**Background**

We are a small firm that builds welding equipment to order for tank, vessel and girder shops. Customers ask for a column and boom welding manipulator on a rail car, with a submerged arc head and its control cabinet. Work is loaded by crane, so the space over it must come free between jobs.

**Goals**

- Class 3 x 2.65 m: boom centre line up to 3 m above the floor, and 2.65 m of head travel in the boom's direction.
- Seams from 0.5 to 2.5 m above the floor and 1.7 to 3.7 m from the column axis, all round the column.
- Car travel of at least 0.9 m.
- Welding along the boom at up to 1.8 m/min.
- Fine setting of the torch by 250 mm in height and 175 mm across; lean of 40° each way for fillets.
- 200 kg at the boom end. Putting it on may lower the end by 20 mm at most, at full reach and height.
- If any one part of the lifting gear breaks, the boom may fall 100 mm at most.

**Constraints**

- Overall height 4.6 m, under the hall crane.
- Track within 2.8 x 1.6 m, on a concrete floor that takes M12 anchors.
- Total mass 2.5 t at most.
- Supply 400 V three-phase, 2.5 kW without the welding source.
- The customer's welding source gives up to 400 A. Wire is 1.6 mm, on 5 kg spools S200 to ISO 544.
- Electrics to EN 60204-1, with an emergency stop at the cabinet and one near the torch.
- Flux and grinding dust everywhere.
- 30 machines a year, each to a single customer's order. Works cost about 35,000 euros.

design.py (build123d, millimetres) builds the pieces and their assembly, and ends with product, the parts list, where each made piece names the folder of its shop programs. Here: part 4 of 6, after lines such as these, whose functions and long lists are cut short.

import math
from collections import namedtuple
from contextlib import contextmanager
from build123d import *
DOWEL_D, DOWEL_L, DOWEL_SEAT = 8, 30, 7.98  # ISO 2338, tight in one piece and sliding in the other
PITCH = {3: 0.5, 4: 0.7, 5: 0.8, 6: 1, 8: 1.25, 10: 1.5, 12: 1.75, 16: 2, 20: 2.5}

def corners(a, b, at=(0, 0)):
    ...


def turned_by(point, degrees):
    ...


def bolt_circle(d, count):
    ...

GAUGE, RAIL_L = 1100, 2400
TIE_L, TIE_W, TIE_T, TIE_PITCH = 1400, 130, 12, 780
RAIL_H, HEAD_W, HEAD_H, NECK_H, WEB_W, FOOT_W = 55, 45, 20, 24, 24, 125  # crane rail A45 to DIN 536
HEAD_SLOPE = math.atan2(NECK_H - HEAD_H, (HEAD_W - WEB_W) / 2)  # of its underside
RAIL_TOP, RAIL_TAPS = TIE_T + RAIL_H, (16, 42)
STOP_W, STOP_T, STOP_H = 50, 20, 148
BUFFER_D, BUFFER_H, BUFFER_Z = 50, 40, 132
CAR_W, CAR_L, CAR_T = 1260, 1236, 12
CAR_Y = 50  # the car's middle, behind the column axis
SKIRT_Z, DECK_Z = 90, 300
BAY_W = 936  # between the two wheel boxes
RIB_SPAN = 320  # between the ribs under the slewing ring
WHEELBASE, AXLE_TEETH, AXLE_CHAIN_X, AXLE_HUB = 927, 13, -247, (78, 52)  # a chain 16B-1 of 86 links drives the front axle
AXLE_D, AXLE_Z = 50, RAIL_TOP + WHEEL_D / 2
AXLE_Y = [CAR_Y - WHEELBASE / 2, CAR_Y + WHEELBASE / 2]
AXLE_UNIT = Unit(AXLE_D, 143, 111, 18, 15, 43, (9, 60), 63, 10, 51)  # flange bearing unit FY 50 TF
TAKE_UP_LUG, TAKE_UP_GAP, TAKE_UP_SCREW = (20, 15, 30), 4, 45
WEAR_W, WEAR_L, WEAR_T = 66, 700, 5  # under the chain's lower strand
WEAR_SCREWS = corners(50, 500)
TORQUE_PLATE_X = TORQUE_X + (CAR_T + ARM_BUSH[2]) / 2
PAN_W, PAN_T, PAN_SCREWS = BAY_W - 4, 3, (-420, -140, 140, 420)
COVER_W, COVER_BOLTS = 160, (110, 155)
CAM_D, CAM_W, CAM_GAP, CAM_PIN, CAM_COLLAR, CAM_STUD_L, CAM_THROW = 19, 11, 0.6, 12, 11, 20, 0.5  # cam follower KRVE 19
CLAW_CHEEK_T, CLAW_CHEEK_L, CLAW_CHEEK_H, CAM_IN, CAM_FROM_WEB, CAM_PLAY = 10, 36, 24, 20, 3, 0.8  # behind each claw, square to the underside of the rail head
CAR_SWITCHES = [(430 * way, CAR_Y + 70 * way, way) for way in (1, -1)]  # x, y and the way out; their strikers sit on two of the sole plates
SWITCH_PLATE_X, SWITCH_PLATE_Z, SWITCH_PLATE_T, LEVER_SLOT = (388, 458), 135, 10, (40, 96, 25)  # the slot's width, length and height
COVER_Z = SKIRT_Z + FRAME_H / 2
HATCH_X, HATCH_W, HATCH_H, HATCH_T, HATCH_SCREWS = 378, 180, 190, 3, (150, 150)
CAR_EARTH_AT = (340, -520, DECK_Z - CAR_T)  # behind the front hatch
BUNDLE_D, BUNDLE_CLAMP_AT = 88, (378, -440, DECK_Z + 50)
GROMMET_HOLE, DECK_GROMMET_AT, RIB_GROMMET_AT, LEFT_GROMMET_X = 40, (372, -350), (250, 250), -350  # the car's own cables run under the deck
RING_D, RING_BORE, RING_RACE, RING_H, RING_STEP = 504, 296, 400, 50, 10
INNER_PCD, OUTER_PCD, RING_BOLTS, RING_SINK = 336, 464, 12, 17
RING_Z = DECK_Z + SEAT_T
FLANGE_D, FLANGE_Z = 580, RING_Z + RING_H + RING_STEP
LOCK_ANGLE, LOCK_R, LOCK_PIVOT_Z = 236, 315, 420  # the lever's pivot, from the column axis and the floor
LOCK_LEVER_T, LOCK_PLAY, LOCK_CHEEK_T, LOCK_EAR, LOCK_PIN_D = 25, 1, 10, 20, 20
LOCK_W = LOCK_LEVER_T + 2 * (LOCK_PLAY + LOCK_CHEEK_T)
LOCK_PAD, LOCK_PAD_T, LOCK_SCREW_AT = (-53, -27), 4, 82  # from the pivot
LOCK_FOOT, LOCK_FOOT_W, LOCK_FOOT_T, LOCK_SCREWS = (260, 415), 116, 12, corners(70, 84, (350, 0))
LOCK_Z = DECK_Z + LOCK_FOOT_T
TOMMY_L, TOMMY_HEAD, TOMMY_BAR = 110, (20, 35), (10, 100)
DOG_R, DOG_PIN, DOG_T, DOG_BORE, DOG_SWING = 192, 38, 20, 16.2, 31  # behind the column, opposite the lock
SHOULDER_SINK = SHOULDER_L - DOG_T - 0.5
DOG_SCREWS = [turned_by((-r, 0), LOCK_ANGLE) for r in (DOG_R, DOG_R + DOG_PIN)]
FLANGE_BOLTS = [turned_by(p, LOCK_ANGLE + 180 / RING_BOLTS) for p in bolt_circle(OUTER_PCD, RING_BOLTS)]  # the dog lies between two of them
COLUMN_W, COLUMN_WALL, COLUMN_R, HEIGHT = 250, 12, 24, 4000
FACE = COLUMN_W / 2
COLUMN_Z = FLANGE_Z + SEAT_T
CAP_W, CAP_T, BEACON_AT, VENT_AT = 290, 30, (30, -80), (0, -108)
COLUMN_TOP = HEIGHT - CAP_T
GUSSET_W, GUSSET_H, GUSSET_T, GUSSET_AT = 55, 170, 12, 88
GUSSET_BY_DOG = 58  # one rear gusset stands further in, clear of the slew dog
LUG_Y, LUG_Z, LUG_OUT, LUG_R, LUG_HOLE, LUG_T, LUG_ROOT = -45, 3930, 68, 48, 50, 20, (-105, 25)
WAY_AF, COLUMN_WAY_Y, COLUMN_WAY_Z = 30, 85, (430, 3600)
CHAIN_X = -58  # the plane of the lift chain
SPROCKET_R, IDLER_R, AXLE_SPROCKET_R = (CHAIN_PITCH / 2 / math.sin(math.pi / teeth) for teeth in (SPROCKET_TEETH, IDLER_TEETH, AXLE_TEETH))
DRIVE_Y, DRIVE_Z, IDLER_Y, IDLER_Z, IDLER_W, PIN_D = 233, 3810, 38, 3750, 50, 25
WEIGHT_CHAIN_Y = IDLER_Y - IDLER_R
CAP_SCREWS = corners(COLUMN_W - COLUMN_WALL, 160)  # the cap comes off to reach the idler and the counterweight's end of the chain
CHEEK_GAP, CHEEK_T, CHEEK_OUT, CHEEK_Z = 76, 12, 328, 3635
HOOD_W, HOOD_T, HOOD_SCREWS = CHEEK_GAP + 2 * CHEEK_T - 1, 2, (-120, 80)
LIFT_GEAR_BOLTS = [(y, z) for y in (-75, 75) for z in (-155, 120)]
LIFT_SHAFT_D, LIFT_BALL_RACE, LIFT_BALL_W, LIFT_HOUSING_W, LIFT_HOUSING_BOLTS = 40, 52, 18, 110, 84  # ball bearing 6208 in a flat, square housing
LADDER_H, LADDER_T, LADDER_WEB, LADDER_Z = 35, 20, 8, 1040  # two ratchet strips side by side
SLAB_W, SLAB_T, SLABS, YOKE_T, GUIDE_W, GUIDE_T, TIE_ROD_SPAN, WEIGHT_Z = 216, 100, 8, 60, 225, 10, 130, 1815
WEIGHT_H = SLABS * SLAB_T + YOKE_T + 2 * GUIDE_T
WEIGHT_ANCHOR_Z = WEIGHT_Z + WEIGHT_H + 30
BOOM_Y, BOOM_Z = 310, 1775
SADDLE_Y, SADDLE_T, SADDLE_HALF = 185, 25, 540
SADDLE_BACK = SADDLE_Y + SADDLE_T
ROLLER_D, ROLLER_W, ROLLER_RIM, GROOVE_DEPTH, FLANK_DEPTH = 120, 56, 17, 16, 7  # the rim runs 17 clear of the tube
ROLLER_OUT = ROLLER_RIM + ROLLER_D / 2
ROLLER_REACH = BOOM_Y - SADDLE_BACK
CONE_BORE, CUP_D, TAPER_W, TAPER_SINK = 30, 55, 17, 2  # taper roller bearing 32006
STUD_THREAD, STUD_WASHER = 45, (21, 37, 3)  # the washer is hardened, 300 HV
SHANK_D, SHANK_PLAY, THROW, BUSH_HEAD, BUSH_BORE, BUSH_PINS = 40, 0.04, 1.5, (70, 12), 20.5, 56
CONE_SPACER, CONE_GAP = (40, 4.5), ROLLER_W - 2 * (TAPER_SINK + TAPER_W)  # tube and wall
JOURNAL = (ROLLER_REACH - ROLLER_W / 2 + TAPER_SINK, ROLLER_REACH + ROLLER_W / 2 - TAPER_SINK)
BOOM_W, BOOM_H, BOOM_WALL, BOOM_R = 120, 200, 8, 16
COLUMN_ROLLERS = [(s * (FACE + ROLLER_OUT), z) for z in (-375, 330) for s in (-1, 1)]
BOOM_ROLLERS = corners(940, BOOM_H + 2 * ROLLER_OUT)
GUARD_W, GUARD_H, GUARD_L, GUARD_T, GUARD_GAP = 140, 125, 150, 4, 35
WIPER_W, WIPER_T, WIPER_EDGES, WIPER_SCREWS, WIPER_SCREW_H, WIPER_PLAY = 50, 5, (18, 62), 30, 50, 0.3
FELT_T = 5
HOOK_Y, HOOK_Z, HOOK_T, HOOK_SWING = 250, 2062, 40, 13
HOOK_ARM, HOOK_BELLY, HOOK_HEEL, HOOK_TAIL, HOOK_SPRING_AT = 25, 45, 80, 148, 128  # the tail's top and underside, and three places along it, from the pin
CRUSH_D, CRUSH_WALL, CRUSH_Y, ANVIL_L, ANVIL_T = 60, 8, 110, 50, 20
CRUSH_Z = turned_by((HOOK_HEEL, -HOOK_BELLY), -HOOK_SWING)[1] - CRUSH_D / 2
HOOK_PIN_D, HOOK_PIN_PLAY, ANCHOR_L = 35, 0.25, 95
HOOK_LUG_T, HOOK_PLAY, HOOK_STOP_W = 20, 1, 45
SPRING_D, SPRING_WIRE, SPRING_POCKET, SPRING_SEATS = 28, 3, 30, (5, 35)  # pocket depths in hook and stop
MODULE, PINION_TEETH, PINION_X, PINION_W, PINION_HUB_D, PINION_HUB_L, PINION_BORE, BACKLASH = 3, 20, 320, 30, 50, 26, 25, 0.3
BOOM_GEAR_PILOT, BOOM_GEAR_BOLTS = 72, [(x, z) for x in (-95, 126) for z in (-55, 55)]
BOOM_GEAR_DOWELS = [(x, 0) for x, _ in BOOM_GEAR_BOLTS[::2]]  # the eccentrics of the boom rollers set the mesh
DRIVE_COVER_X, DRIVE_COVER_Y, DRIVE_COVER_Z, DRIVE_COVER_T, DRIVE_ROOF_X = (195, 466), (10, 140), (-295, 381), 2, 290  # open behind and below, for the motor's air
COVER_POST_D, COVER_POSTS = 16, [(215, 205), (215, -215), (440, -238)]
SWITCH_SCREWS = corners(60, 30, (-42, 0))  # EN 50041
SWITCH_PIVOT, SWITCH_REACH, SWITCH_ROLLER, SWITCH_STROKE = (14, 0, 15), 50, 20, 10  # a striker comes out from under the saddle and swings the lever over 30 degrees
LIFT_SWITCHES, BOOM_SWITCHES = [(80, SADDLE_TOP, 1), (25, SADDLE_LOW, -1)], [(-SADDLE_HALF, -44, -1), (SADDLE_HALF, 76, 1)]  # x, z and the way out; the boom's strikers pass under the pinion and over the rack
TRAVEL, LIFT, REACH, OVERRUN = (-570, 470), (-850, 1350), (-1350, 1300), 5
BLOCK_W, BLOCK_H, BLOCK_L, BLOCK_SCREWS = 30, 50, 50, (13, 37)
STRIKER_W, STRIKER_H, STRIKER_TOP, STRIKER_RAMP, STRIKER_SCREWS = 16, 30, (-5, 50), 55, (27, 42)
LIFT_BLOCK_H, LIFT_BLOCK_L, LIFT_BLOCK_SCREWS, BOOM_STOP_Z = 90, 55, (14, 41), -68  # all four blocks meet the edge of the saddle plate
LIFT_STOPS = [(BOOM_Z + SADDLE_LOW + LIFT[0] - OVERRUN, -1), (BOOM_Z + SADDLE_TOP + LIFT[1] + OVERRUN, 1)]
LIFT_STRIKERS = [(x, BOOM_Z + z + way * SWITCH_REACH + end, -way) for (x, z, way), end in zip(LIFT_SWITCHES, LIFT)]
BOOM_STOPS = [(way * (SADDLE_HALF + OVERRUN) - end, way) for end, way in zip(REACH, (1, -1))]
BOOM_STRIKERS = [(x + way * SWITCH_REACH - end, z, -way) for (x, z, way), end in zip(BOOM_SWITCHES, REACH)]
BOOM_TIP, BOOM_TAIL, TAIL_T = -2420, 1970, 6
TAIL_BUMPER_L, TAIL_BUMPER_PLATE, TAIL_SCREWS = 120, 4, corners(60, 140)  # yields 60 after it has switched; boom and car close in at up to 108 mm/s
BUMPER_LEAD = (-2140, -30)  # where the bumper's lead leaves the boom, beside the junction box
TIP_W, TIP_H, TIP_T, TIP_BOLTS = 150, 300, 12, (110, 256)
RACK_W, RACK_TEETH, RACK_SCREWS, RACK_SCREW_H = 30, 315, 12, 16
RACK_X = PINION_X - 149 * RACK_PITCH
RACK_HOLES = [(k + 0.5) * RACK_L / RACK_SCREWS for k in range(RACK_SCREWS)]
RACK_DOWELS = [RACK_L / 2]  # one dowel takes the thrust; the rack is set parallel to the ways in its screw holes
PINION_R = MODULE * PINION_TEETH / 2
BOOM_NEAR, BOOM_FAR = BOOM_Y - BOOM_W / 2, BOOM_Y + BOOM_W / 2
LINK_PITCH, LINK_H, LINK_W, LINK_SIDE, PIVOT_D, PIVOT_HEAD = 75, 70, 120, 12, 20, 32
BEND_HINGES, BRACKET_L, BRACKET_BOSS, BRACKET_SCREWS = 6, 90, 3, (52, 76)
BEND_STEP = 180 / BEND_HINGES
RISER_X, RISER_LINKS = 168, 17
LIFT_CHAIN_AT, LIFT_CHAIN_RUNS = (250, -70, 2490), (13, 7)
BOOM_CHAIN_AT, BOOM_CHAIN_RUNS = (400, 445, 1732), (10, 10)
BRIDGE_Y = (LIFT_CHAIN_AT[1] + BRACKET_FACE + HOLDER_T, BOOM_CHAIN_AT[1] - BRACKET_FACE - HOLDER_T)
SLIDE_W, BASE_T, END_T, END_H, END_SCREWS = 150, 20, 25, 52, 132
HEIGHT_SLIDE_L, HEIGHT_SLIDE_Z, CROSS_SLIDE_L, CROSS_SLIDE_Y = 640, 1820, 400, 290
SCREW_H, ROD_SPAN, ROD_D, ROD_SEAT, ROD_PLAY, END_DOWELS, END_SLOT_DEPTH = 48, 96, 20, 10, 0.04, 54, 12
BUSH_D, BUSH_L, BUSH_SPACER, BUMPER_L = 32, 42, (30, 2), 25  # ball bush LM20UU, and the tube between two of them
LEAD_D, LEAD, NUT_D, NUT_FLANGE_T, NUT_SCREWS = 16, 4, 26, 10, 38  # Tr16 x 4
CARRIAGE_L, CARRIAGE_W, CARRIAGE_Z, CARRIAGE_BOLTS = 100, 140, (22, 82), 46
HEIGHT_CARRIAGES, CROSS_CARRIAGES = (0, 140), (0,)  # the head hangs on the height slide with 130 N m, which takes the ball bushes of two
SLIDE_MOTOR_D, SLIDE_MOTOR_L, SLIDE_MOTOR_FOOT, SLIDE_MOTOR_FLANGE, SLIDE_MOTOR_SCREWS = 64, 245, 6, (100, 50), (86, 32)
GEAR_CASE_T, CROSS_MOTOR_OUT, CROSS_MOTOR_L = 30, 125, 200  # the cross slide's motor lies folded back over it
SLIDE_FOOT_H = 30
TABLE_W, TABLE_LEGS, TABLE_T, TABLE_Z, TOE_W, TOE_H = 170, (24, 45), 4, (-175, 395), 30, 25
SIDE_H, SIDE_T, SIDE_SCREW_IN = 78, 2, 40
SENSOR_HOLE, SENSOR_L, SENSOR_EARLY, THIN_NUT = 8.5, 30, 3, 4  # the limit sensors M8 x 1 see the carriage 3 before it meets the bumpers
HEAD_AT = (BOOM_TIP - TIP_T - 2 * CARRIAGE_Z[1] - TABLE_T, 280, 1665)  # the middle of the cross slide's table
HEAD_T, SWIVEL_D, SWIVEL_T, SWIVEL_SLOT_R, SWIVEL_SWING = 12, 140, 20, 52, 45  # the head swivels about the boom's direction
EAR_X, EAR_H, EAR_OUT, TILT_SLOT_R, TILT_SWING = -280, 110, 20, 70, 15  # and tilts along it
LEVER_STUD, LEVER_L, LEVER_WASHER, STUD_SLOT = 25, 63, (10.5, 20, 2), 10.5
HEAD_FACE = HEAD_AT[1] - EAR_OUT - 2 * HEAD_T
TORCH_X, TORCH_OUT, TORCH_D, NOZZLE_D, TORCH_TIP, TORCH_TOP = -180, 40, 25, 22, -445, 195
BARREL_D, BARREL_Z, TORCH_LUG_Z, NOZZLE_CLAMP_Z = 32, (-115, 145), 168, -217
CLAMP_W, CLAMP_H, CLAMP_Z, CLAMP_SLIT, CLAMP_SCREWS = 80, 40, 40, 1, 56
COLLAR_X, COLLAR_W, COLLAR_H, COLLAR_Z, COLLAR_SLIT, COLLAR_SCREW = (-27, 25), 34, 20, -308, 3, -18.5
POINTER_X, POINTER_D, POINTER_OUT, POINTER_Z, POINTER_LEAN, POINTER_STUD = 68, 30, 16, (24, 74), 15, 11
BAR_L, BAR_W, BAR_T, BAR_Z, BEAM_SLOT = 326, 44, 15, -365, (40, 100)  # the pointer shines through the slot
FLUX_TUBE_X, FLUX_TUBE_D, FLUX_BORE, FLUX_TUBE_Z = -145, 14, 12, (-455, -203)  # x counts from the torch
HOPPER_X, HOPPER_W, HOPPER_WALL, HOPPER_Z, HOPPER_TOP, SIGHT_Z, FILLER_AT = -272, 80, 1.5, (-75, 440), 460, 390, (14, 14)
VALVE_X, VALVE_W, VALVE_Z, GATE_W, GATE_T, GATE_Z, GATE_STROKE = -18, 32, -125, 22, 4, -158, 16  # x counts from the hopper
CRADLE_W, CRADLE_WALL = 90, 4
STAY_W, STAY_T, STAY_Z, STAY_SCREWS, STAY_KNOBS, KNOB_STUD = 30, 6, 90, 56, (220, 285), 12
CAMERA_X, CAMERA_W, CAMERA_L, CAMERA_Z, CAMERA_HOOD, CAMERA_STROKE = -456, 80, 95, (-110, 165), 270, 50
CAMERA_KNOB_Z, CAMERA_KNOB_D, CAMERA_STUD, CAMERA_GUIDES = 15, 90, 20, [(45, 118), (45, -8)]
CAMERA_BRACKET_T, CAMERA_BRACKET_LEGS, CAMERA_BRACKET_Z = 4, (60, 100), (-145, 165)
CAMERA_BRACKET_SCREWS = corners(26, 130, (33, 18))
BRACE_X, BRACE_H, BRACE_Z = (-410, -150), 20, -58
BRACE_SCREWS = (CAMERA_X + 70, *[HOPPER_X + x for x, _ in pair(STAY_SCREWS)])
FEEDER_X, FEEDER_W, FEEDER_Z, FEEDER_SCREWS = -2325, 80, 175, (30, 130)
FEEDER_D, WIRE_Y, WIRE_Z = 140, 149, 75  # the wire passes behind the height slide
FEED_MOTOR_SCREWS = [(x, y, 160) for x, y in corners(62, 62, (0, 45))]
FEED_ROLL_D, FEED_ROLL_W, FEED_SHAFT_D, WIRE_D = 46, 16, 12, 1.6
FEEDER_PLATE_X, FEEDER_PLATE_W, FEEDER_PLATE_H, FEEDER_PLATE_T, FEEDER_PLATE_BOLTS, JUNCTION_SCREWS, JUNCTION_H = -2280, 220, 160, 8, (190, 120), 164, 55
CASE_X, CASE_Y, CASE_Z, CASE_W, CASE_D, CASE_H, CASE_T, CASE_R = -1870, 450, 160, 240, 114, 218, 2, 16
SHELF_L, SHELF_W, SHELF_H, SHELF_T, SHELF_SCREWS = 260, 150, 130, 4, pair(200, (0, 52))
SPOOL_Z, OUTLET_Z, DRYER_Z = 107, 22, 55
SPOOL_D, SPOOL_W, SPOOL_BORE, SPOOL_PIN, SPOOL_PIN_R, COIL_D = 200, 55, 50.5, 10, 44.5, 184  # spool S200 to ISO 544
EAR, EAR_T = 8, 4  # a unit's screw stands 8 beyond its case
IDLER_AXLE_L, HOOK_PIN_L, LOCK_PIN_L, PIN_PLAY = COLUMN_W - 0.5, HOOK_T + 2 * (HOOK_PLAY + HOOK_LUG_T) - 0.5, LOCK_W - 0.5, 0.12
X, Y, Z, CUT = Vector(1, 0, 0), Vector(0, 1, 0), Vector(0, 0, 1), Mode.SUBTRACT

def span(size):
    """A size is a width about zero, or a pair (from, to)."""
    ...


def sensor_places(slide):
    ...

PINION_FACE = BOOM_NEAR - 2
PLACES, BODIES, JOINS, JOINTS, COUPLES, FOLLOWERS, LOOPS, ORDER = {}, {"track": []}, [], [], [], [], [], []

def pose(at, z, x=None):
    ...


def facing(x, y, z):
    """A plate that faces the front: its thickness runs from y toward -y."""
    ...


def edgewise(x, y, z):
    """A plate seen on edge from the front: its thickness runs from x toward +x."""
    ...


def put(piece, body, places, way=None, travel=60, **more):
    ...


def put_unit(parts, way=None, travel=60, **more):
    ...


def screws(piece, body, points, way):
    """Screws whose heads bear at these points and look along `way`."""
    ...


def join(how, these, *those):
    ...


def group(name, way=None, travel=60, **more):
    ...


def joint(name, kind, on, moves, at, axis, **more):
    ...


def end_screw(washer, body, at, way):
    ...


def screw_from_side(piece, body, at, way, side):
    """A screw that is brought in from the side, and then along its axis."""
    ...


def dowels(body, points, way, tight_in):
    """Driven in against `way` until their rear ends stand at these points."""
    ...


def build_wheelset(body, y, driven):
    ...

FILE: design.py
def fit_claw(rail, x, out):
    """A claw cover with its two cheeks and hold-down rollers; it slides on from the rail's end."""
    y = CAR_Y + out.Y * CAR_L / 2
    with group(f"{'rear' if out.Y > 0 else 'front'} claw {rail}", out, 750):
        cover = put("Claw cover", "car", pose((x, y, COVER_Z), out, Z.cross(out)))
        for side in (-X, X):
            body = f"hold-down roller {len(PLACES.get('Claw cheek', [])) + 1}"
            axis, down = (side * math.cos(a) + Z * math.sin(a) for a in (HEAD_SLOPE, HEAD_SLOPE - math.pi / 2))
            at = Vector(x, y, RAIL_TOP - NECK_H) + side * WEB_W / 2 + down * (CAM_D / 2 + CAM_PLAY) + axis * (CAM_FROM_WEB + CAM_W + CAM_GAP)
            join("weld", put("Claw cheek", "car", pose(at, axis, -out), -out), cover)
            at -= out * CAM_IN
            put_unit([("Hold-down stud", "car", pose(at, -axis, -out)), ("Hold-down roller", body, pose(at - axis * CAM_GAP, -axis, -down))], path=[list(axis * -(CAM_STUD_L + 1)), [0, 0, -60]])
            put("Washer M8", "car", pose(at + axis * CLAW_CHEEK_T, axis), axis, 20)
            put("Nut M8", "car", pose(at + axis * (CLAW_CHEEK_T + 1.6), axis), axis, 20)
            joint(body, "hinge", "car", body, at - axis * (CAM_GAP + CAM_W / 2), axis * side.X)


def build_car():
    joint("travel", "slide", "track", "car", (0, CAR_Y, RAIL_TOP), Y, range=TRAVEL)
    with group("car", Z, 400):
        deck = put("Deck", "car", Pos(0, 0, DECK_Z - CAR_T))
        join("weld", put("Ring seat", "car", Pos(0, 0, DECK_Z), Z), deck)
        ribs = join("weld", put("Cross rib", "car", [facing(0, y + CAR_T / 2, COVER_Z) for y in span(RIB_SPAN + CAR_T)], -Z, 220), deck)
        join("weld", put("Ring rib", "car", [edgewise(x - CAR_T / 2, 0, COVER_Z) for x in span(RIB_SPAN + CAR_T)], -Z, 220), deck, ribs)
        join("weld", put("Switch plate", "car", [pose(Z * SWITCH_PLATE_Z, Z, out) for out in (X, -X)], -Z, 100), ribs)
        inner = join("weld", put("Bearing plate", "car", [edgewise(x - CAR_T / 2, CAR_Y, COVER_Z) for x in span(BAY_W + CAR_T)], -Z, 220), deck, ribs)
        lugs = [Vector(x, AXLE_Y[0] + AXLE_UNIT.w / 2, AXLE_Z) for x in span(BAY_W - TAKE_UP_LUG[0])]
        for at, plate in zip(lugs, inner):
            join("weld", put("Take-up lug", "car", Pos(at + Y * TAKE_UP_GAP), -Z, 150), [plate])
        ends = join("weld", put("Car end plate", "car", [facing(0, CAR_Y + y + CAR_T / 2, COVER_Z) for y in span(CAR_L - CAR_T)], -Z, 220), deck, inner)
        join("weld", put("Torque plate", "car", edgewise(TORQUE_PLATE_X, 0, COVER_Z), -Z, 220), deck, ribs[1:], ends[1:])
        join("weld", put("Car side plate", "car", [edgewise(x - CAR_T / 2, CAR_Y, COVER_Z) for x in span(CAR_W - CAR_T)], -Z, 220), deck, ends)
        put("Earth bolt", "car", pose(CAR_EARTH_AT, -Z), -Z, 20)
        build_wheelset("rear axle", AXLE_Y[1], True)
        build_wheelset("front axle", AXLE_Y[0], False)
        # With the boom out along the track either axle may carry the whole weight, so both are driven
        put("Axle chain", "car", edgewise(AXLE_CHAIN_X, CAR_Y, AXLE_Z), in_place="threaded")
        COUPLES.append({"follows": "front axle", "drive": "rear axle", "between": ["Axle sprocket-2", "Axle sprocket-1"], "belt": "Axle chain-1"})
        put("Nut M8", "car", [pose(at + Y * (TAKE_UP_GAP + TAKE_UP_LUG[1]), Y) for at in lugs], -Z, 150)
        for at in lugs:
            screw_from_side(f"Bolt M8x{TAKE_UP_SCREW}", "car", at + Y * TAKE_UP_SCREW, Y, Z * -150)
        through = [*[(RIB_GROMMET_AT[0], y) for y in span(RIB_SPAN + CAR_T)], (LEFT_GROMMET_X, -(RIB_SPAN + CAR_T) / 2)]
        put("Grommet", "car", [Pos(*DECK_GROMMET_AT, DECK_Z - CAR_T), *[facing(x, y + CAR_T / 2, RIB_GROMMET_AT[1]) for x, y in through]], in_place="opened")
        for x, y, way in CAR_SWITCHES:
            fit_switch("Car switch lever", "car", (x, y, SWITCH_PLATE_Z), -Z, Y * way, -1)
        with group("pan", -Z):
            put("Chain guard", "car", Pos(0, CAR_Y, SKIRT_Z - PAN_T))
            put("Wear strip", "car", Pos(AXLE_CHAIN_X, CAR_Y, SKIRT_Z), Z)
            screws("Button screw M4x8", "car", [(AXLE_CHAIN_X + x, CAR_Y + y, SKIRT_Z + WEAR_T) for x, y in WEAR_SCREWS], Z)
        screws("Bolt M6x12", "car", [(x, CAR_Y + y, SKIRT_Z - PAN_T) for x in PAN_SCREWS for y in span(CAR_L - CAR_T)], -Z)
    for out in (-Y, Y):
        y = CAR_Y + out.Y * CAR_L / 2
        for rail, x in enumerate(span(GAUGE), 1):
            fit_claw(rail, x, out)
        screws("Bolt M10x25", "car", [(x, y + out.Y * CAR_T, z) for rail in span(GAUGE) for x, z in corners(*COVER_BOLTS, (rail, COVER_Z))], out)
        put("Hatch", "car", pose((HATCH_X, y, COVER_Z), out, X), out)
        screws("Button screw M6x12", "car", [(x, y + out.Y * HATCH_T, z) for x, z in corners(*HATCH_SCREWS, (HATCH_X, COVER_Z))], out)
        y = out.Y * RAIL_L / 2
        put("Track stop", "track", [pose((x, y, TIE_T), Z, out.cross(Z)) for x in span(GAUGE)], out)
        screws("Cap screw M10x35", "track", [(x, y + out.Y * STOP_T, TIE_T + z) for x in span(GAUGE) for z in RAIL_TAPS], out)
        put("Buffer", "track", [pose((x, y, BUFFER_Z), -out) for x in span(GAUGE)], -out)
    put("Sleeve clamp", "car", Pos(BUNDLE_CLAMP_AT), Z)
    put("Weight buffer", "car", Pos(0, 0, DECK_Z), Z)
    put_unit([("Slewing inner ring", "car", Pos(0, 0, RING_Z)), ("Slewing outer ring", "column", Pos(0, 0, RING_Z + RING_STEP))], Z, 100)
    screws("Cap screw M16x55", "car", [(*p, RING_Z + RING_H - RING_SINK) for p in bolt_circle(INNER_PCD, RING_BOLTS)], Z)


def build_lift_drive():
    idler, drive = Vector(CHAIN_X, IDLER_Y, IDLER_Z), Vector(CHAIN_X, DRIVE_Y, DRIVE_Z)
    put_unit([("Idler sleeve", "column", pose(idler - X * IDLER_W / 2, X)), ("Idler sprocket", "idler", pose(idler, X))], Z, 350)
    put("Short idler spacer", "column", pose(idler - X * IDLER_W / 2, -X), Z, 350)
    put("Long idler spacer", "column", pose(idler + X * IDLER_W / 2, X), Z, 350)
    put("Idler axle", "column", edgewise(-IDLER_AXLE_L / 2, IDLER_Y, IDLER_Z), X, 300)
    for out in (-X, X):
        end_screw("Small washer", "column", (out.X * FACE, IDLER_Y, IDLER_Z), out)
    gear, bearing = drive - X * (CHEEK_GAP / 2 + CHEEK_T), drive + X * (CHEEK_GAP / 2 + CHEEK_T)
    with group("lift drive", Y, 300):
        put_unit([("Lift motor", "column", Pos(gear)), ("Lift motor shaft", "lift sprocket", Pos(gear))])
        put("Drive sprocket", "lift sprocket", pose(drive, X, Z), X, 180)
        put_unit([("Lift bearing housing", "column", edgewise(*bearing)), ("Lift bearing insert", "lift sprocket", edgewise(*bearing))], X)
        end_screw("Large washer", "lift sprocket", bearing + X * LIFT_BALL_W, X)
    screws("Bolt M12x30", "column", [gear + (-14, y, z) for y, z in LIFT_GEAR_BOLTS], -X)
    screws("Bolt M10x30", "column", [bearing + (LIFT_BALL_W, y, z) for y, z in corners(LIFT_HOUSING_BOLTS, LIFT_HOUSING_BOLTS)], X)
    with group("counterweight", -Z, 2500):
        rods = [(0, y) for y in span(TIE_ROD_SPAN)]
        put("Weight guide", "counterweight", Pos(0, 0, WEIGHT_Z))
        for k in range(SLABS):
            put("Weight slab", "counterweight", Pos(0, 0, WEIGHT_Z + GUIDE_T + k * SLAB_T), Z)
        put("Weight guide", "counterweight", Pos(0, 0, WEIGHT_Z + GUIDE_T + SLABS * SLAB_T), Z)
        put("Weight yoke", "counterweight", Pos(0, 0, WEIGHT_Z + WEIGHT_H - YOKE_T), Z)
        put("Tie rod", "counterweight", [Pos(*p, WEIGHT_Z + WEIGHT_H + 20) for p in rods], Z, 950)
        put("Lock nut M16", "counterweight", [Pos(*p, WEIGHT_Z + WEIGHT_H) for p in rods], Z, 30)
        put("Lock nut M16", "counterweight", [pose((*p, WEIGHT_Z), -Z) for p in rods], -Z, 30)
        put("Nut M16", "counterweight", Pos(CHAIN_X, WEIGHT_CHAIN_Y, WEIGHT_Z + WEIGHT_H), Z, 30)
        put("Chain anchor", "counterweight", Pos(CHAIN_X, WEIGHT_CHAIN_Y, WEIGHT_ANCHOR_Z), Z, ANCHOR_L)
    # The counterweight rests on the prop bar while the chain is pinned from the open top
    put("Lift chain", "column", edgewise(*drive), in_place="threaded")
    put("Sprocket guard", "column", edgewise(*drive), path=[[0, 10, 0], [0, 0, 380]])
    screws("Button screw M5x10", "column", [(CHAIN_X + x, CHEEK_OUT + HOOD_T, DRIVE_Z + z) for z in HOOD_SCREWS for x in span(CHEEK_GAP + CHEEK_T)], Y)
    put("Column cap", "column", Pos(0, 0, COLUMN_TOP), Z)
    screws("Cap screw M6x40", "column", [(*p, HEIGHT) for p in CAP_SCREWS], Z)
    joint("lift sprocket", "hinge", "column", "lift sprocket", drive, X)
    joint("idler", "hinge", "column", "idler", idler, X)
    joint("counterweight", "slide", "column", "counterweight", (0, 0, WEIGHT_Z + WEIGHT_H / 2), Z, range=(-LIFT[1], -LIFT[0]))
    for name, by, ratio in (("lift sprocket", "lift", math.degrees(1 / SPROCKET_R)), ("idler", "lift sprocket", SPROCKET_R / IDLER_R), ("counterweight", "idler", -math.radians(IDLER_R))):
        COUPLES.append({"follows": name, "drive": by, "ratio": ratio, "cable": True})  # a roller chain on toothed wheels


RISER_FOOT = LIFT_CHAIN_AT[2] - RISER_LINKS * LINK_PITCH


def build_column():
    joint("slew", "hinge", "car", "column", (0, 0, RING_Z + RING_H / 2), Z, range=(-180, 180), after={"slew lock": 360}, holds_by=["Lock pad-1", "Column flange-1"])
    with group("column", Z, 300):
        tube = put("Column tube", "column", Pos(0, 0, COLUMN_Z))
        flange = join("weld", put("Column flange", "column", Pos(0, 0, FLANGE_Z), -Z), tube)
        for angle, offset in [(0, -GUSSET_AT), (90, -GUSSET_BY_DOG), (90, GUSSET_AT), (180, GUSSET_AT), (270, -GUSSET_AT), (270, GUSSET_AT)]:
            join("weld", put("Gusset", "column", Rot(0, 0, angle) * facing(FACE, offset + GUSSET_T / 2, COLUMN_Z), Z), tube, flange)
        for out in (-X, X):
            join("weld", put("Column way", "column", pose((out.X * (FACE + WAY_AF / 2), COLUMN_WAY_Y, COLUMN_WAY_Z[0]), Z, out.cross(Z)), out), tube)
            join("weld", put("Lifting lug", "column", pose((out.X * FACE, LUG_Y + out.X * LUG_T / 2, LUG_Z), out.cross(Z), out), out), tube)
        for x in (CHAIN_X, CHAIN_X + LADDER_T):
            join("weld", put("Catch ladder", "column", pose((x, FACE, LADDER_Z), -X, Z), Y), tube)
        join("weld", put("Drive cheek", "column", [edgewise(CHAIN_X + x - CHEEK_T / 2, DRIVE_Y, DRIVE_Z) for x in span(CHEEK_GAP + CHEEK_T)], Y), tube)
        join("weld", put("Upper chain holder", "column", facing(0, BRIDGE_Y[0], LIFT_CHAIN_AT[2]), X), tube)
        join("weld", put("Lower chain holder", "column", facing(0, BRIDGE_Y[0], RISER_FOOT - sum(BRACKET_SCREWS)), X), tube)
        build_lift_drive()
        put("Beacon", "column", Pos(*BEACON_AT, HEIGHT), Z)
        put("Vent plug", "column", Pos(*VENT_AT, HEIGHT), Z)
    for p in FLANGE_BOLTS:
        screws("Bolt M16x50", "column", [(*p, COLUMN_Z)], Z)
    build_lock()


def build_lock():
    out = Vector(turned_by((1, 0), LOCK_ANGLE))
    side, pivot = out.cross(Z), out * LOCK_R + Z * LOCK_PIVOT_Z
    point, place = out * (LOCK_R + LOCK_SCREW_AT) + Z * LOCK_Z, pose(pivot - side * LOCK_LEVER_T / 2, side, out)
    with group("lock bracket", out):
        foot = put("Lock foot", "car", pose(Z * DECK_Z, Z, out))
        join("weld", put("Lock cheek", "car", [pose(pivot + side * (s - LOCK_CHEEK_T / 2), side, out) for s in span(LOCK_W - LOCK_CHEEK_T)], Z), foot)
    screws("Bolt M10x25", "car", [(*turned_by(p, LOCK_ANGLE), LOCK_Z) for p in LOCK_SCREWS], Z)
    with group("lock lever", Z):
        lever = put("Lock lever", "lock lever", place)
        join("glue", put("Lock pad", "lock lever", place, -Z), lever)  # two-part epoxy, on bare steel
    put("Lock pin", "car", pose(pivot - side * LOCK_PIN_L / 2, side), side)
    for way in (side, -side):
        put("Slew buffer", "car", pose(pivot + way * LOCK_W / 2, way), way)  # with thread locker; the two also keep the pin in
    put("Tommy screw", "slew lock", Pos(point) * Rot(0, 0, 128), Z, TOMMY_L)
    joint("lock lever", "hinge", "car", "lock lever", pivot, -side, range=(0, 8))
    joint("slew lock", "screw", "lock lever", "slew lock", point + Z * (LOCK_PIVOT_Z - LOCK_Z - 23), Z, pitch=PITCH[12], range=(0, 50 * 360), comes_out=True)
    FOLLOWERS.append({"joint": "lock lever", "between": ["Tommy screw-1", "Lock foot-1"], "toward": 1})
    put("Slew dog", "slew dog", pose((*DOG_SCREWS[0], COLUMN_Z), Z, -out), -out, 150)
    for p in DOG_SCREWS:
        put("Shoulder screw", "column", Pos(*p, COLUMN_Z - SHOULDER_SINK), path=[[0, 0, 48], list(out * -150)])
    joint("slew dog", "hinge", "column", "slew dog", (*DOG_SCREWS[0], COLUMN_Z + DOG_T / 2), Z, range=span(2 * DOG_SWING))
    FOLLOWERS.append({"joint": "slew dog", "between": ["Slew dog-1", "Slew buffer-1", "Slew buffer-2"], "pushed": True})


def roller_stations(axis):
    """Each roller's seat on the saddle, the way from the tube to it, and the way along the tube to its wiper."""
    if axis == "lift":
        return [(Vector(x, SADDLE_Y, BOOM_Z + z), -Y, X * math.copysign(1, x), Z * math.copysign(1, z)) for x, z in COLUMN_ROLLERS]
    return [(Vector(x, SADDLE_BACK, BOOM_Z + z), Y, Z * math.copysign(1, z), X * math.copysign(1, x)) for x, z in BOOM_ROLLERS]


def fit_rollers(axis, along, way_piece):
    for k, (seat, stud_way, out, _) in enumerate(roller_stations(axis)):
        body, centre = f"{axis} roller {k + 1}", seat + stud_way * ROLLER_REACH
        with group(body, path=[list(out * 15), list(stud_way * 350)]):
            roller, cones = put("Guide roller", body, pose(centre, stud_way)), []
            put("Cone spacer", "saddle", pose(centre - stud_way * CONE_GAP / 2, stud_way), stud_way)
            for side in (stud_way, -stud_way):
                place = pose(centre + side * (ROLLER_W / 2 - TAPER_SINK - TAPER_W), side)
                rings = put_unit([("Bearing cone", "saddle", place), ("Bearing cup", body, place)], side, 30)
                join("press", rings[1:], roller)
                cones += rings[:1]
            join("press", cones, put("Roller stud", "saddle", pose(seat, stud_way, along), -stud_way, 70))
            end_screw("Small washer", "saddle", seat + stud_way * JOURNAL[1], stud_way)
        put("Eccentric bush", "saddle", pose(seat + along * THROW - stud_way * SADDLE_T, stud_way, along), -stud_way)
        put("Washer M20", "saddle", pose(seat - stud_way * (SADDLE_T + BUSH_HEAD[1]), -stud_way), -stud_way, 20)
        screws("Bolt M20x80", "saddle", [seat - stud_way * (SADDLE_T + BUSH_HEAD[1] + STUD_WASHER[2])], -stud_way)
        joint(body, "hinge", "saddle", body, centre, Y)
        spin = along.cross(out).Y * math.degrees(2 / (ROLLER_D - FLANK_DEPTH))
        COUPLES.append({"follows": body, "drive": axis, "ratio": spin, "between": [roller[0], f"{way_piece}-{1 + (out.X + out.Z > 0)}"], "friction": True})


def fit_wipers(axis):
    for seat, stud_way, out, ahead in roller_stations(axis):
        at = seat + stud_way * ROLLER_REACH - out * ROLLER_OUT + ahead * GUARD_W / 2
        put("Oil felt", "saddle", pose(at, ahead, out.cross(ahead)), ahead, 20)
        put("Wiper", "saddle", pose(at + ahead * FELT_T, ahead, out.cross(ahead)), ahead, 20)
        screws("Button screw M4x16", "saddle", [at + out * WIPER_SCREW_H + ahead * (FELT_T + WIPER_T) + Y * s for s in span(WIPER_SCREWS)], ahead)


def fit_block(piece, height, screw, spacing, body, at, out, along, *further):
    put(piece, body, pose(at, out, along), path=[list(out * 60), *further])
    screws(screw, body, [Vector(at) + along * s + out * height for s in spacing], out)


def fit_switch(lever, on, at, out, along, swing=1):
    frame, n = Plane(at, x_dir=along, z_dir=out), len(PLACES.get("Limit switch", [])) + 1
    body = f"switch lever {n}"
    unit = put_unit([("Limit switch", on, frame.location), (lever, body, frame.location)], out, 45)
    joint(body, "hinge", on, body, frame.from_local_coords(SWITCH_PIVOT), frame.y_dir * -swing, range=(0, 60))
    FOLLOWERS.append({"joint": body, "between": [unit[1], f"Striker-{n}"], "toward": -1})
    screws("Cap screw M5x40", on, [frame.from_local_coords((*p, 30)) for p in SWITCH_SCREWS], out)


HOOK_AT = Vector(CHAIN_X, HOOK_Y, HOOK_Z)
SPRING_FOOT = HOOK_AT + (0, HOOK_SPRING_AT, HOOK_ARM - SPRING_SEATS[0])

def build_saddle():
    joint("lift", "slide", "column", "saddle", (0, COLUMN_WAY_Y, BOOM_Z), Z, range=LIFT)
    for z, way in LIFT_STOPS:
        fit_block("Lift stop", LIFT_BLOCK_H, "Cap screw M10x100", LIFT_BLOCK_SCREWS, "column", (CHAIN_X, FACE, z), Y, Z * way, [0, 0, -400 * way])
    for x, z, way in LIFT_STRIKERS:
        fit_block("Striker", STRIKER_H, "Cap screw M6x40", STRIKER_SCREWS, "column", (x, FACE, z), Y, Z * way)
    with group("saddle", Y, 250):  # hangs on the crane until its rollers and the chain are in
        plate, inside = put("Saddle plate", "saddle", facing(0, SADDLE_BACK, BOOM_Z)), HOOK_T + 2 * HOOK_PLAY
        for seat, stud_way, out, _ in roller_stations("lift") + roller_stations("boom"):
            join("weld", put("Roller guard", "saddle", pose(seat + out * (GUARD_GAP + GUARD_H - ROLLER_OUT), stud_way, stud_way.cross(out)), stud_way), plate)
        lugs = join("weld", put("Hook lug", "saddle", [edgewise(CHAIN_X + x - HOOK_LUG_T / 2, HOOK_Y, HOOK_Z) for x in span(inside + HOOK_LUG_T)], Y), plate)
        join("weld", put("Cover post", "saddle", [facing(x, SADDLE_Y, BOOM_Z + z) for x, z in COVER_POSTS], -Y), plate)
        join("weld", put("Hook stop", "saddle", Pos(SPRING_FOOT + Z * SPRING_SEATS[0]), Z), lugs)
        ring = HOOK_AT + (0, CRUSH_Y, CRUSH_Z)
        join("weld", put("Hook anvil", "saddle", Pos(ring - Z * CRUSH_D / 2), -Z), lugs)
        put("Hook spring", "saddle", Pos(SPRING_FOOT), path=[[0, 0, -45], [0, 80, 0]])
        put("Safety hook", "safety hook", edgewise(CHAIN_X - HOOK_T / 2, HOOK_Y, HOOK_Z), path=[[0, 0, -13], [0, 260, 0]])
        put("Hook pin", "saddle", pose(HOOK_AT - X * HOOK_PIN_L / 2, X), X, 100)
        for out in (-X, X):
            end_screw("Large washer", "saddle", HOOK_AT + out * (inside / 2 + HOOK_LUG_T), out)
        put("Chain anchor", "safety hook", Pos(CHAIN_X, BOOM_Y, HOOK_Z + HOOK_ARM), Z, 110)
        put("Lock nut M16", "safety hook", pose((CHAIN_X, BOOM_Y, HOOK_Z - HOOK_BELLY), -Z), -Z, 30)
        put("Crush ring", "saddle", Pos(ring), Y, 100)
        screws("Cap screw M6x30", "saddle", [ring - Z * (CRUSH_D / 2 + ANVIL_T)], -Z)
        fit_rollers("boom", X, "Boom way")
    fit_rollers("lift", Z, "Column way")
    joint("safety hook", "hinge", "saddle", "safety hook", HOOK_AT, X, range=(-HOOK_SWING, 0), holds_by="load")
    fit_wipers("lift")
    for x, z, way in LIFT_SWITCHES:
        fit_switch("Lift switch lever", "saddle", (x, SADDLE_BACK, BOOM_Z + z), Y, Z * way)


def build_boom():
    joint("boom", "slide", "saddle", "boom", (0, BOOM_Y, BOOM_Z), X, range=REACH)
    with group("boom", -X, 2600):
        tube = put("Boom tube", "boom", Pos(0, BOOM_Y, BOOM_Z))
        for out in (-Z, Z):
            join("weld", put("Boom way", "boom", pose((BOOM_TIP, BOOM_Y, BOOM_Z + out.Z * (BOOM_H + WAY_AF) / 2), X, out.cross(X)), out), tube)
        join("weld", put("Boom tip plate", "boom", edgewise(BOOM_TIP - TIP_T, BOOM_Y, BOOM_Z), -X), tube)
        join("weld", put("Boom tail plate", "boom", edgewise(BOOM_TAIL, BOOM_Y, BOOM_Z), X), tube)
        put("Rack", "boom", pose((RACK_X, BOOM_NEAR - RACK_W / 2, BOOM_Z + PINION_R), -Z, X), -Y)
        screws("Cap screw M8x40", "boom", [(RACK_X + s, BOOM_NEAR - RACK_W, BOOM_Z + PINION_R + RACK_SCREW_H) for s in RACK_HOLES], -Y)
        dowels("boom", [(RACK_X + s, BOOM_NEAR + BOOM_WALL - DOWEL_L, BOOM_Z + PINION_R + RACK_SCREW_H) for s in RACK_DOWELS], -Y, tube)
    at = Vector(PINION_X, SADDLE_Y, BOOM_Z)
    with group("boom drive", -Y, 100):
        put_unit([("Boom motor", "saddle", Pos(at)), ("Boom motor shaft", "boom pinion", Pos(at))])
        put("Pinion", "boom pinion", pose((PINION_X, PINION_FACE, BOOM_Z), -Y, Z), Y, 70)
        screws("Set screw M6x12", "boom pinion", [(PINION_X - PINION_BORE / 2 - 12, PINION_FACE - PINION_W - PINION_HUB_L / 2, BOOM_Z)], -X)
    screws("Bolt M10x30", "saddle", [at + (x, -12, z) for x, z in BOOM_GEAR_BOLTS], -Y)
    dowels("saddle", [at + (x, -12, z) for x, z in BOOM_GEAR_DOWELS], -Y, ["Saddle plate-1"])
    joint("boom pinion", "hinge", "saddle", "boom pinion", at, Y)
    COUPLES.append({"follows": "boom pinion", "drive": "boom", "ratio": math.degrees(1 / PINION_R), "between": ["Pinion-1", "Rack-1"]})
    fit_wipers("boom")
    for x, way in BOOM_STOPS:
        fit_block("Boom stop", BLOCK_H, "Cap screw M8x60", BLOCK_SCREWS, "boom", (x, BOOM_NEAR, BOOM_Z + BOOM_STOP_Z), -Y, X * way)
    for x, z, way in BOOM_STRIKERS:
        fit_block("Striker", STRIKER_H, "Cap screw M6x40", STRIKER_SCREWS, "boom", (x, BOOM_NEAR, BOOM_Z + z), -Y, X * way)
    for x, z, way in BOOM_SWITCHES:
        fit_switch("Boom switch lever", "saddle", (x, SADDLE_Y, BOOM_Z + z), -Y, X * way)
    with group("drive cover", -Y, 200):
        cover = put("Drive cover", "saddle", Pos(0, 0, BOOM_Z))
        join("weld", put("Drive cover roof", "saddle", Pos(0, 0, BOOM_Z + DRIVE_COVER_Z[1]), Z), cover)
    screws("Button screw M6x12", "saddle", [(x, DRIVE_COVER_Y[0], BOOM_Z + z) for x, z in COVER_POSTS], -Y)


def build_slide(kind, fixed, moving, frame, length, table, carriages, sensor_side):
    """A screw slide on its base; `table` is the first carriage's place along it. The stroke runs from bumper to bumper."""
    name, at, along, across, up = kind.lower() + " slide", frame.from_local_coords, frame.x_dir, frame.y_dir, frame.z_dir
    spindle, inner = kind.lower() + " screw", length / 2 - END_T
    room, nut = inner - BUMPER_L - CARRIAGE_L / 2, table + carriages[-1] + CARRIAGE_L / 2

    def on_axis(x, way=1, y=0):
        return pose(at((x, y, SCREW_H)), along * way, across * way)

    def fit_end(end):
        with group(f"{name} {'motor' if end > 0 else 'far'} end", along * end, 80):
            housing = put("Slide end", fixed, on_axis(end * inner, -end))
            rings = put_unit([("Ball bearing outer ring", fixed, on_axis(end * inner, end)), ("Ball bearing inner ring", spindle, on_axis(end * inner, end))], along * -end, 20)
            join("press", rings[:1], housing)
        dowels(fixed, [at((end * (inner + END_T / 2), y, 0)) for y in span(END_DOWELS)], -up, [f"{kind} slide base-1"])
        screws("Cap screw M8x70", fixed, [at((end * (inner + END_T / 2), y, BASE_T + END_H)) for y in span(END_SCREWS)], up)
        return rings[1:]

    def fit_bumpers(end):
        for rod, y in zip(rods, span(ROD_SPAN)):
            join("press", put("Bumper", fixed, on_axis(end * inner, -end, y), along, length), [rod])

    def screw_to_end(screw, end, grip):
        screws(screw, fixed, [at((end * (length / 2 + grip), y, SCREW_H + z)) for y, z in corners(*SLIDE_MOTOR_SCREWS)], along * end)

    first = fit_end(-1)
    rods = put(kind + " slide rod", fixed, [pose(at((0, y, SCREW_H)), up, along) for y in span(ROD_SPAN)], along, 30)
    fit_bumpers(-1)
    for k, x in enumerate(table + s for s in carriages):
        with group(f"{name} carriage {k + 1}", along, length):
            carriage = put("Carriage", moving, on_axis(x + CARRIAGE_L / 2))
            put("Bush spacer", moving, [on_axis(x - CARRIAGE_L / 2 + BUSH_L, 1, y) for y in span(ROD_SPAN)], along, CARRIAGE_L)
            for end in (-1, 1):
                join("press", put("Ball bush", moving, [on_axis(x + end * CARRIAGE_L / 2, -end, y) for y in span(ROD_SPAN)], along * end, BUSH_L + 5), carriage)
    unit = put_unit([(kind + " lead nut", moving, on_axis(nut)), (kind + " lead screw", spindle, on_axis(0))], along, length)
    screws("Cap screw M5x20", moving, [at((nut + NUT_FLANGE_T, y, SCREW_H)) for y in span(NUT_SCREWS)], along)
    fit_bumpers(1)
    join("press", first + fit_end(1), unit[1:])
    for side in (-1, 1):
        out, place = across * side, pose(at((0, side * (SLIDE_W + SIDE_T) / 2 + SIDE_T / 2, 0)), -across, along)
        if side == sensor_side:
            with group(name + " sensors", out, 20):
                put(kind + " sensor cover", fixed, place)
                seats = [at((x, side * SLIDE_W / 2, SCREW_H)) for x in sensor_places(length)]
                put("Sensor nut", fixed, [pose(p + out * SIDE_T, out) for p in seats], out, 20)
                put("Limit sensor", fixed, [pose(p - out * THIN_NUT, out) for p in seats], out, 20)
                put("Sensor nut", fixed, [pose(p, -out) for p in seats], -out, 20)
        else:
            put(kind + " slide cover", fixed, place, out, 20)
        screws("Button screw M5x10", fixed, [at((x, side * (SLIDE_W / 2 + SIDE_T), BASE_T / 2)) for x in span(length - 2 * SIDE_SCREW_IN)], across * side)
    if kind == "Height":
        put_unit([("Slide motor", fixed, on_axis(length / 2)), ("Slide motor shaft", spindle, on_axis(length / 2))], along, 40)
        screw_to_end("Cap screw M5x16", 1, SLIDE_MOTOR_FOOT)
        put("Slide foot", fixed, on_axis(-length / 2, -1), -along)
        screw_to_end("Cap screw M5x40", -1, SLIDE_FOOT_H)
    else:
        put_unit([("Cross motor", fixed, on_axis(length / 2)), ("Cross motor shaft", spindle, on_axis(length / 2))], along, CROSS_MOTOR_L + 10)
        screw_to_end("Cap screw M5x40", 1, GEAR_CASE_T)
    joint(name, "slide", fixed, moving, at((table, 0, SCREW_H)), along, range=(-room - table, room - table - carriages[-1]))
    joint(spindle, "hinge", fixed, spindle, at((0, 0, SCREW_H)), along)
    COUPLES.append({"follows": spindle, "drive": name, "ratio": -360 / LEAD, "between": unit[::-1], "unit": True})


def build_slides():
    frame = Plane((BOOM_TIP - TIP_T, BOOM_Y, HEIGHT_SLIDE_Z), x_dir=Z, z_dir=-X)
    put("Height slide base", "boom", frame.location, -X)
    for p in corners(*TIP_BOLTS, (BOOM_Y, BOOM_Z)):
        screws("Bolt M10x30", "boom", [(BOOM_TIP, *p)], X)
    build_slide("Height", "boom", "height table", frame, HEIGHT_SLIDE_L, HEAD_AT[2] - HEIGHT_SLIDE_Z, HEIGHT_CARRIAGES, 1)
    face = Vector(HEAD_AT[0] + CARRIAGE_Z[1], BOOM_Y, HEAD_AT[2])
    lower, upper = ([face + (0, *p) for p in corners(CARRIAGE_BOLTS, CARRIAGE_BOLTS, (0, z))] for z in HEIGHT_CARRIAGES)
    with group("height table", -X):
        table = put("Height table", "height table", pose(face, Z, -Y))
        join("weld", put("Table toe", "height table", pose(face + Z * TABLE_Z[0], Z, -Y), -X), table)
    screws("Cap screw M8x20", "height table", upper, -X)
    frame = Plane((face.X, CROSS_SLIDE_Y, face.Z), x_dir=-Y, z_dir=-X)
    put("Cross slide base", "height table", frame.location, -X)
    screws("Sunk screw M8x40", "height table", [p - X * BASE_T for p in lower], -X)
    build_slide("Cross", "height table", "cross table", frame, CROSS_SLIDE_L, CROSS_SLIDE_Y - HEAD_AT[1], CROSS_CARRIAGES, -1)


FACE_AT = Vector(HEAD_AT[0], HEAD_FACE, HEAD_AT[2])
TORCH_AT, HOPPER_AT, CAMERA_AT = FACE_AT + (TORCH_X, -TORCH_OUT), FACE_AT + (HOPPER_X, -CRADLE_W / 2), FACE_AT + (CAMERA_X, -CRADLE_W / 2)
POINTER_AT = Pos(TORCH_AT + (POINTER_X, 0, COLLAR_Z)) * Rot(0, POINTER_LEAN, 0)
FEEDER_AT, CASE_AT = Vector(FEEDER_X, BOOM_NEAR, BOOM_Z + FEEDER_Z), Vector(CASE_X, CASE_Y, BOOM_Z + CASE_Z)
WIRE_AT = FEEDER_AT + (0, WIRE_Y, WIRE_Z)


def clamp_screw(name, on, at, way, engaged):
    """Half a turn loosens it."""
    joint(name, "screw", on, name, at, way, pitch=PITCH[10], range=(0, 360 * math.ceil(engaged / PITCH[10])), comes_out=True)
    return {name: 180}


def fit_swivel(name, on, moves, tapped, pivot, stud, way, swing, plates):
    """Two plates on a shoulder screw. A lever draws them together through an arc slot with 5 kN, which holds 80 N m or more."""
    clamp, seat = name + " clamp", stud + way * LEVER_WASHER[2]
    put("Head pivot", tapped, pose(pivot - way * HEAD_T, way), way, 35)
    put("Washer M10", clamp, pose(stud, way), way, 20)
    put("Clamp lever", clamp, pose(seat, way, -Z), way, LEVER_STUD + 3)
    loosened = clamp_screw(clamp, tapped, seat, way, LEVER_STUD - LEVER_WASHER[2] - HEAD_T)
    joint(name, "hinge", on, moves, pivot - way * HEAD_T / 2, way, range=(-swing, swing), after=loosened, holds_by=plates)


def build_head():
    table = Vector(HEAD_AT)
    base = put("Swivel base", "cross table", pose(table, -X, Y), -X)
    screws("Sunk screw M8x40", "cross table", [table + (-SWIVEL_T, *p) for p in corners(CARRIAGE_BOLTS, CARRIAGE_BOLTS)], -X)
    swivel, tilt = table - X * (SWIVEL_T + HEAD_T), FACE_AT + (TORCH_X, 2 * HEAD_T)
    with group("swivel bracket", -X):
        foot = put("Head foot", "swivel bracket", pose(table - X * SWIVEL_T, -X, Y))
        ear = join("weld", put("Head ear", "swivel bracket", facing(*tilt), -X), foot)
    fit_swivel("head swivel", "cross table", "swivel bracket", "cross table", swivel, swivel + Y * SWIVEL_SLOT_R, -X, SWIVEL_SWING, foot + base)
    with group("head bracket", -Y):
        plate = put("Head plate", "head", facing(*(FACE_AT + Y * HEAD_T)))
        join("weld", put("Hopper cradle", "head", Pos(HOPPER_AT), -Y), plate)
    fit_swivel("head tilt", "swivel bracket", "head", "head", tilt, tilt - X * TILT_SLOT_R, Y, TILT_SWING, ear + plate)
    fit_camera()
    fit_hopper()
    fit_torch()
    put("Head brace", "head", facing(*(FACE_AT + (0, -CRADLE_W, BRACE_Z))), -Y)
    screws("Button screw M5x10", "head", [FACE_AT + (x, -CRADLE_W - STAY_T, BRACE_Z) for x in BRACE_SCREWS], -Y)


def fit_camera():
    web = CAMERA_AT - X * CAMERA_BRACKET_T
    bracket = put("Camera bracket", "head", pose(web, Z, -Y), -Y)
    screws("Cap screw M5x16", "head", [FACE_AT + (CAMERA_X + x, HEAD_T, z) for x, z in CAMERA_BRACKET_SCREWS], Y)
    camera = put_unit([(piece, "camera", Pos(CAMERA_AT)) for piece in ("Seam camera", "Camera trim")], Z, 340)
    screws("Cap screw M6x20", "camera", [CAMERA_AT + (x, -CAMERA_W / 2, z) for x, z in CAMERA_GUIDES], -Y)  # their heads run in the bracket's slots
    put("Camera knob", "camera clamp", pose(web + Z * CAMERA_KNOB_Z, -X), -X, CAMERA_STUD + 3)
    loosened = clamp_screw("camera clamp", "camera", web + Z * CAMERA_KNOB_Z, -X, CAMERA_STUD - CAMERA_BRACKET_T)
    joint("camera height", "slide", "head", "camera", CAMERA_AT, Z, range=span(CAMERA_STROKE), after=loosened, holds_by=bracket + camera[:1])


def fit_hopper():
    front, valve = HOPPER_AT - Y * (CRADLE_W / 2 + STAY_T), HOPPER_AT + X * VALVE_X
    put_unit([("Flux hopper", "head", Pos(HOPPER_AT)), ("Sight glass", "head", pose(HOPPER_AT + (HOPPER_W / 2, 0, SIGHT_Z), X)),
              ("Filler cap", "head", Pos(HOPPER_AT + (*FILLER_AT, HOPPER_TOP)))], Z, 250)
    put("Hopper stay", "head", facing(*(front + Y * STAY_T)), -Y)
    screws("Button screw M5x10", "head", [front + (x, 0, STAY_Z) for x in span(STAY_SCREWS)], -Y)
    put("Star knob", "head", [pose(front + Z * z, -Y) for z in STAY_KNOBS], -Y, KNOB_STUD + 3)
    unit = put_unit([("Flux valve", "head", Pos(valve)), ("Flux gate", "flux gate", Pos(valve + Z * GATE_Z))], -Z, 20)
    joint("flux gate", "slide", "head", "flux gate", valve + Z * GATE_Z, X, range=(0, GATE_STROKE), holds_by=unit)


def fit_torch():
    clamp, collar, bar = (TORCH_AT + Z * z for z in (CLAMP_Z, COLLAR_Z, BAR_Z + BAR_T / 2))
    put("Torch clamp", "head", Pos(clamp), -Y)
    torch = put_unit([(piece, "head", Pos(TORCH_AT + Z * z)) for piece, z in (("Torch", 0), ("Torch barrel", BARREL_Z[0]), ("Nozzle clamp", NOZZLE_CLAMP_Z))], -Y)
    put("Torch clamp", "head", pose(clamp, Z, -X), -Y)
    put("Washer M8", "head", [pose(clamp + (x, -TORCH_OUT, 0), -Y) for x in span(CLAMP_SCREWS)], -Y, 20)
    screws("Cap screw M8x90", "head", [clamp + (x, -TORCH_OUT - 1.6, 0) for x in span(CLAMP_SCREWS)], -Y)
    join("clamp", put("Torch collar", "head", Pos(collar), -Z, 160), torch[:1])
    screws("Cap screw M6x30", "head", [collar + (COLLAR_SCREW, -COLLAR_W / 2)], -Y)
    unit = put_unit([("Pointer clamp", "head", Pos(POINTER_AT.position)), ("Pointer", "pointer", POINTER_AT)], X, 20)
    joint("pointer", "hinge", "head", "pointer", POINTER_AT.position, Y, range=span(2 * POINTER_LEAN), holds_by=unit)
    put("Cross bar", "head", Pos(TORCH_AT + Z * BAR_Z), -Z, 100)
    put("Flux tube", "head", Pos(TORCH_AT + (FLUX_TUBE_X, 0, FLUX_TUBE_Z[0])), -Z, 180)
    screws("Set screw M6x12", "head", [bar - Y * (NOZZLE_D / 2 + 12)], -Y)
    screws("Set screw M6x12", "head", [bar + X * (FLUX_TUBE_X - FLUX_TUBE_D / 2 - 12)], -X)


def build_wire_feed():
    front = BOOM_NEAR - FEEDER_PLATE_T
    put("Feeder plate", "boom", facing(FEEDER_PLATE_X, BOOM_NEAR, BOOM_Z), -Y)
    screws("Cap screw M8x16", "boom", [(x, front, z) for x, z in corners(*FEEDER_PLATE_BOLTS, (FEEDER_PLATE_X, BOOM_Z))], -Y)
    lower, upper = (WIRE_AT + Z * z for z in span(FEED_ROLL_D))
    unit = put_unit([("Wire feeder", "boom", Pos(FEEDER_AT)), ("Feeder motor", "boom", Pos(FEEDER_AT)),
                     ("Pressure roll", "pressure roll", pose(upper, Y)), ("Feed roll", "feed roll", pose(lower, Y))], Y)
    screws("Cap screw M5x16", "boom", [FEEDER_AT + p + Z * 6 for p in FEED_MOTOR_SCREWS], Z)
    screws("Cap screw M8x20", "boom", [FEEDER_AT + (0, -FEEDER_PLATE_T, z) for z in FEEDER_SCREWS], -Y)
    joint("wire feed", "hinge", "boom", "feed roll", lower, -Y)
    joint("pressure roll", "hinge", "boom", "pressure roll", upper, -Y)
    COUPLES.append({"follows": "pressure roll", "drive": "wire feed", "ratio": -1, "between": unit[2:], "friction": True})
    put("Junction box", "boom", facing(FEEDER_PLATE_X, front, BOOM_Z), -Y)
    screws("Button screw M5x10", "boom", [(FEEDER_PLATE_X + x, front - EAR_T, BOOM_Z) for x in span(JUNCTION_SCREWS)], -Y)
    put("Emergency stop", "boom", facing(FEEDER_PLATE_X, front - JUNCTION_H, BOOM_Z), -Y)
    tail = Vector(BOOM_TAIL + TAIL_T, BOOM_Y, BOOM_Z)
    put("Tail bumper", "boom", edgewise(*tail), X)
    put("Button screw M6x12", "boom", [pose(tail + (TAIL_BUMPER_PLATE, *p), X) for p in TAIL_SCREWS], X, TAIL_BUMPER_L + 10)
    put("Wire outlet", "boom", pose((BUMPER_LEAD[0], BOOM_NEAR, BOOM_Z + BUMPER_LEAD[1]), -Y), -Y)  # guides the bumper's lead out of the boom
    axle = CASE_AT + Z * SPOOL_Z
    with group("wire case", Y):
        shelf = put("Case shelf", "boom", edgewise(CASE_X, BOOM_FAR, CASE_AT.Z))
        hood = join("weld", put("Case hood", "boom", pose(CASE_AT + Z * CASE_H, Y, X), Z), shelf)
        join("weld", put("Case side", "boom", facing(*(CASE_AT - Y * CASE_D / 2)), -Y), shelf, hood)
        join("weld", put("Case handle", "boom", Pos(CASE_AT + Z * CASE_H), Z), hood)
        for piece, out, z in (("Wire outlet", -X, OUTLET_Z), ("Case dryer", X, DRYER_Z)):
            put(piece, "boom", pose(CASE_AT + out * CASE_W / 2 + Z * z, out), out)
            put("Nut M12", "boom", pose(CASE_AT + out * (CASE_W / 2 - CASE_T) + Z * z, -out), path=[list(out * -20), [0, 150, 0]])
        hub = put_unit([("Spool spindle", "boom", pose(axle, Y, X)), ("Spool hub", "wire spool", pose(axle, Y, X))], Y, 150)
        screws("Bolt M12x25", "boom", [axle - Y * (CASE_D / 2 + CASE_T)], -Y)
        put("Wire spool", "wire spool", pose(axle, Y, X), Y, 150)
        put("Hub nut", "wire spool", pose(axle + Y * SPOOL_W / 2, Y), Y)
        put("Case side", "boom", facing(*(CASE_AT + Y * (CASE_D / 2 + CASE_T))), Y)
        put("Nut M12", "boom", pose(axle + Y * (CASE_D / 2 + CASE_T), Y), Y, 30)
    screws("Cap screw M8x16", "boom", [(CASE_X + x, BOOM_FAR + SHELF_T, BOOM_Z + z) for x, z in SHELF_SCREWS], Y)
    joint("wire spool", "hinge", "boom", "wire spool", axle, Y, holds_by=hub)  # the wire turns it against the drag brake


def chain_turns(runs, rolled=0):
    """The angle at each pivot when the bend has rolled so many links toward the chain's start."""
    return [0] * (runs[0] - rolled) + [BEND_STEP] * BEND_HINGES + [0] * (runs[1] + rolled)


def chain_links(at, heading, runs):
    """The first pivot and the heading of each link; the last is the end bracket."""
    at, links = Vector(at), []
    for angle in chain_turns(runs):
        heading += angle
        links.append((at, Vector(math.cos(math.radians(heading)), 0, math.sin(math.radians(heading)))))
        at = at + links[-1][1] * LINK_PITCH
    return links


LIFT_LINKS, BOOM_LINKS = chain_links(LIFT_CHAIN_AT, -90, LIFT_CHAIN_RUNS), chain_links(BOOM_CHAIN_AT, 0, BOOM_CHAIN_RUNS)


def hang_chain(name, first, links, runs, way):
    """A cable chain from the body `first` to the saddle."""
    places, body = [pose(at, ahead.cross(Y), ahead) for at, ahead in links], first
    with group(name, way, 140):
        tongue = put("Chain start", first, places[0])
        for k, ((at, ahead), angle) in enumerate(zip(links, chain_turns(runs))):
            last = k == len(links) - 1
            link = "saddle" if last else f"{name} {k + 1}"
            fork = put("Chain end" if last else "Chain link", link, places[k], ahead, LINK_PITCH)
            join("press", put("Chain pivots", body, places[k], in_place="opened"), tongue)  # the two pivots snap in, one from each side
            if last:
                LOOPS.append({"between": [body, link], "at": list(at), "axis": list(Y)})
            else:
                joint(link, "hinge", body, link, at, -Y, range=(-1 - angle, 39 - angle), limp=True)  # stops inside the links set the bend's radius, and make it roll
            body, tongue = link, fork
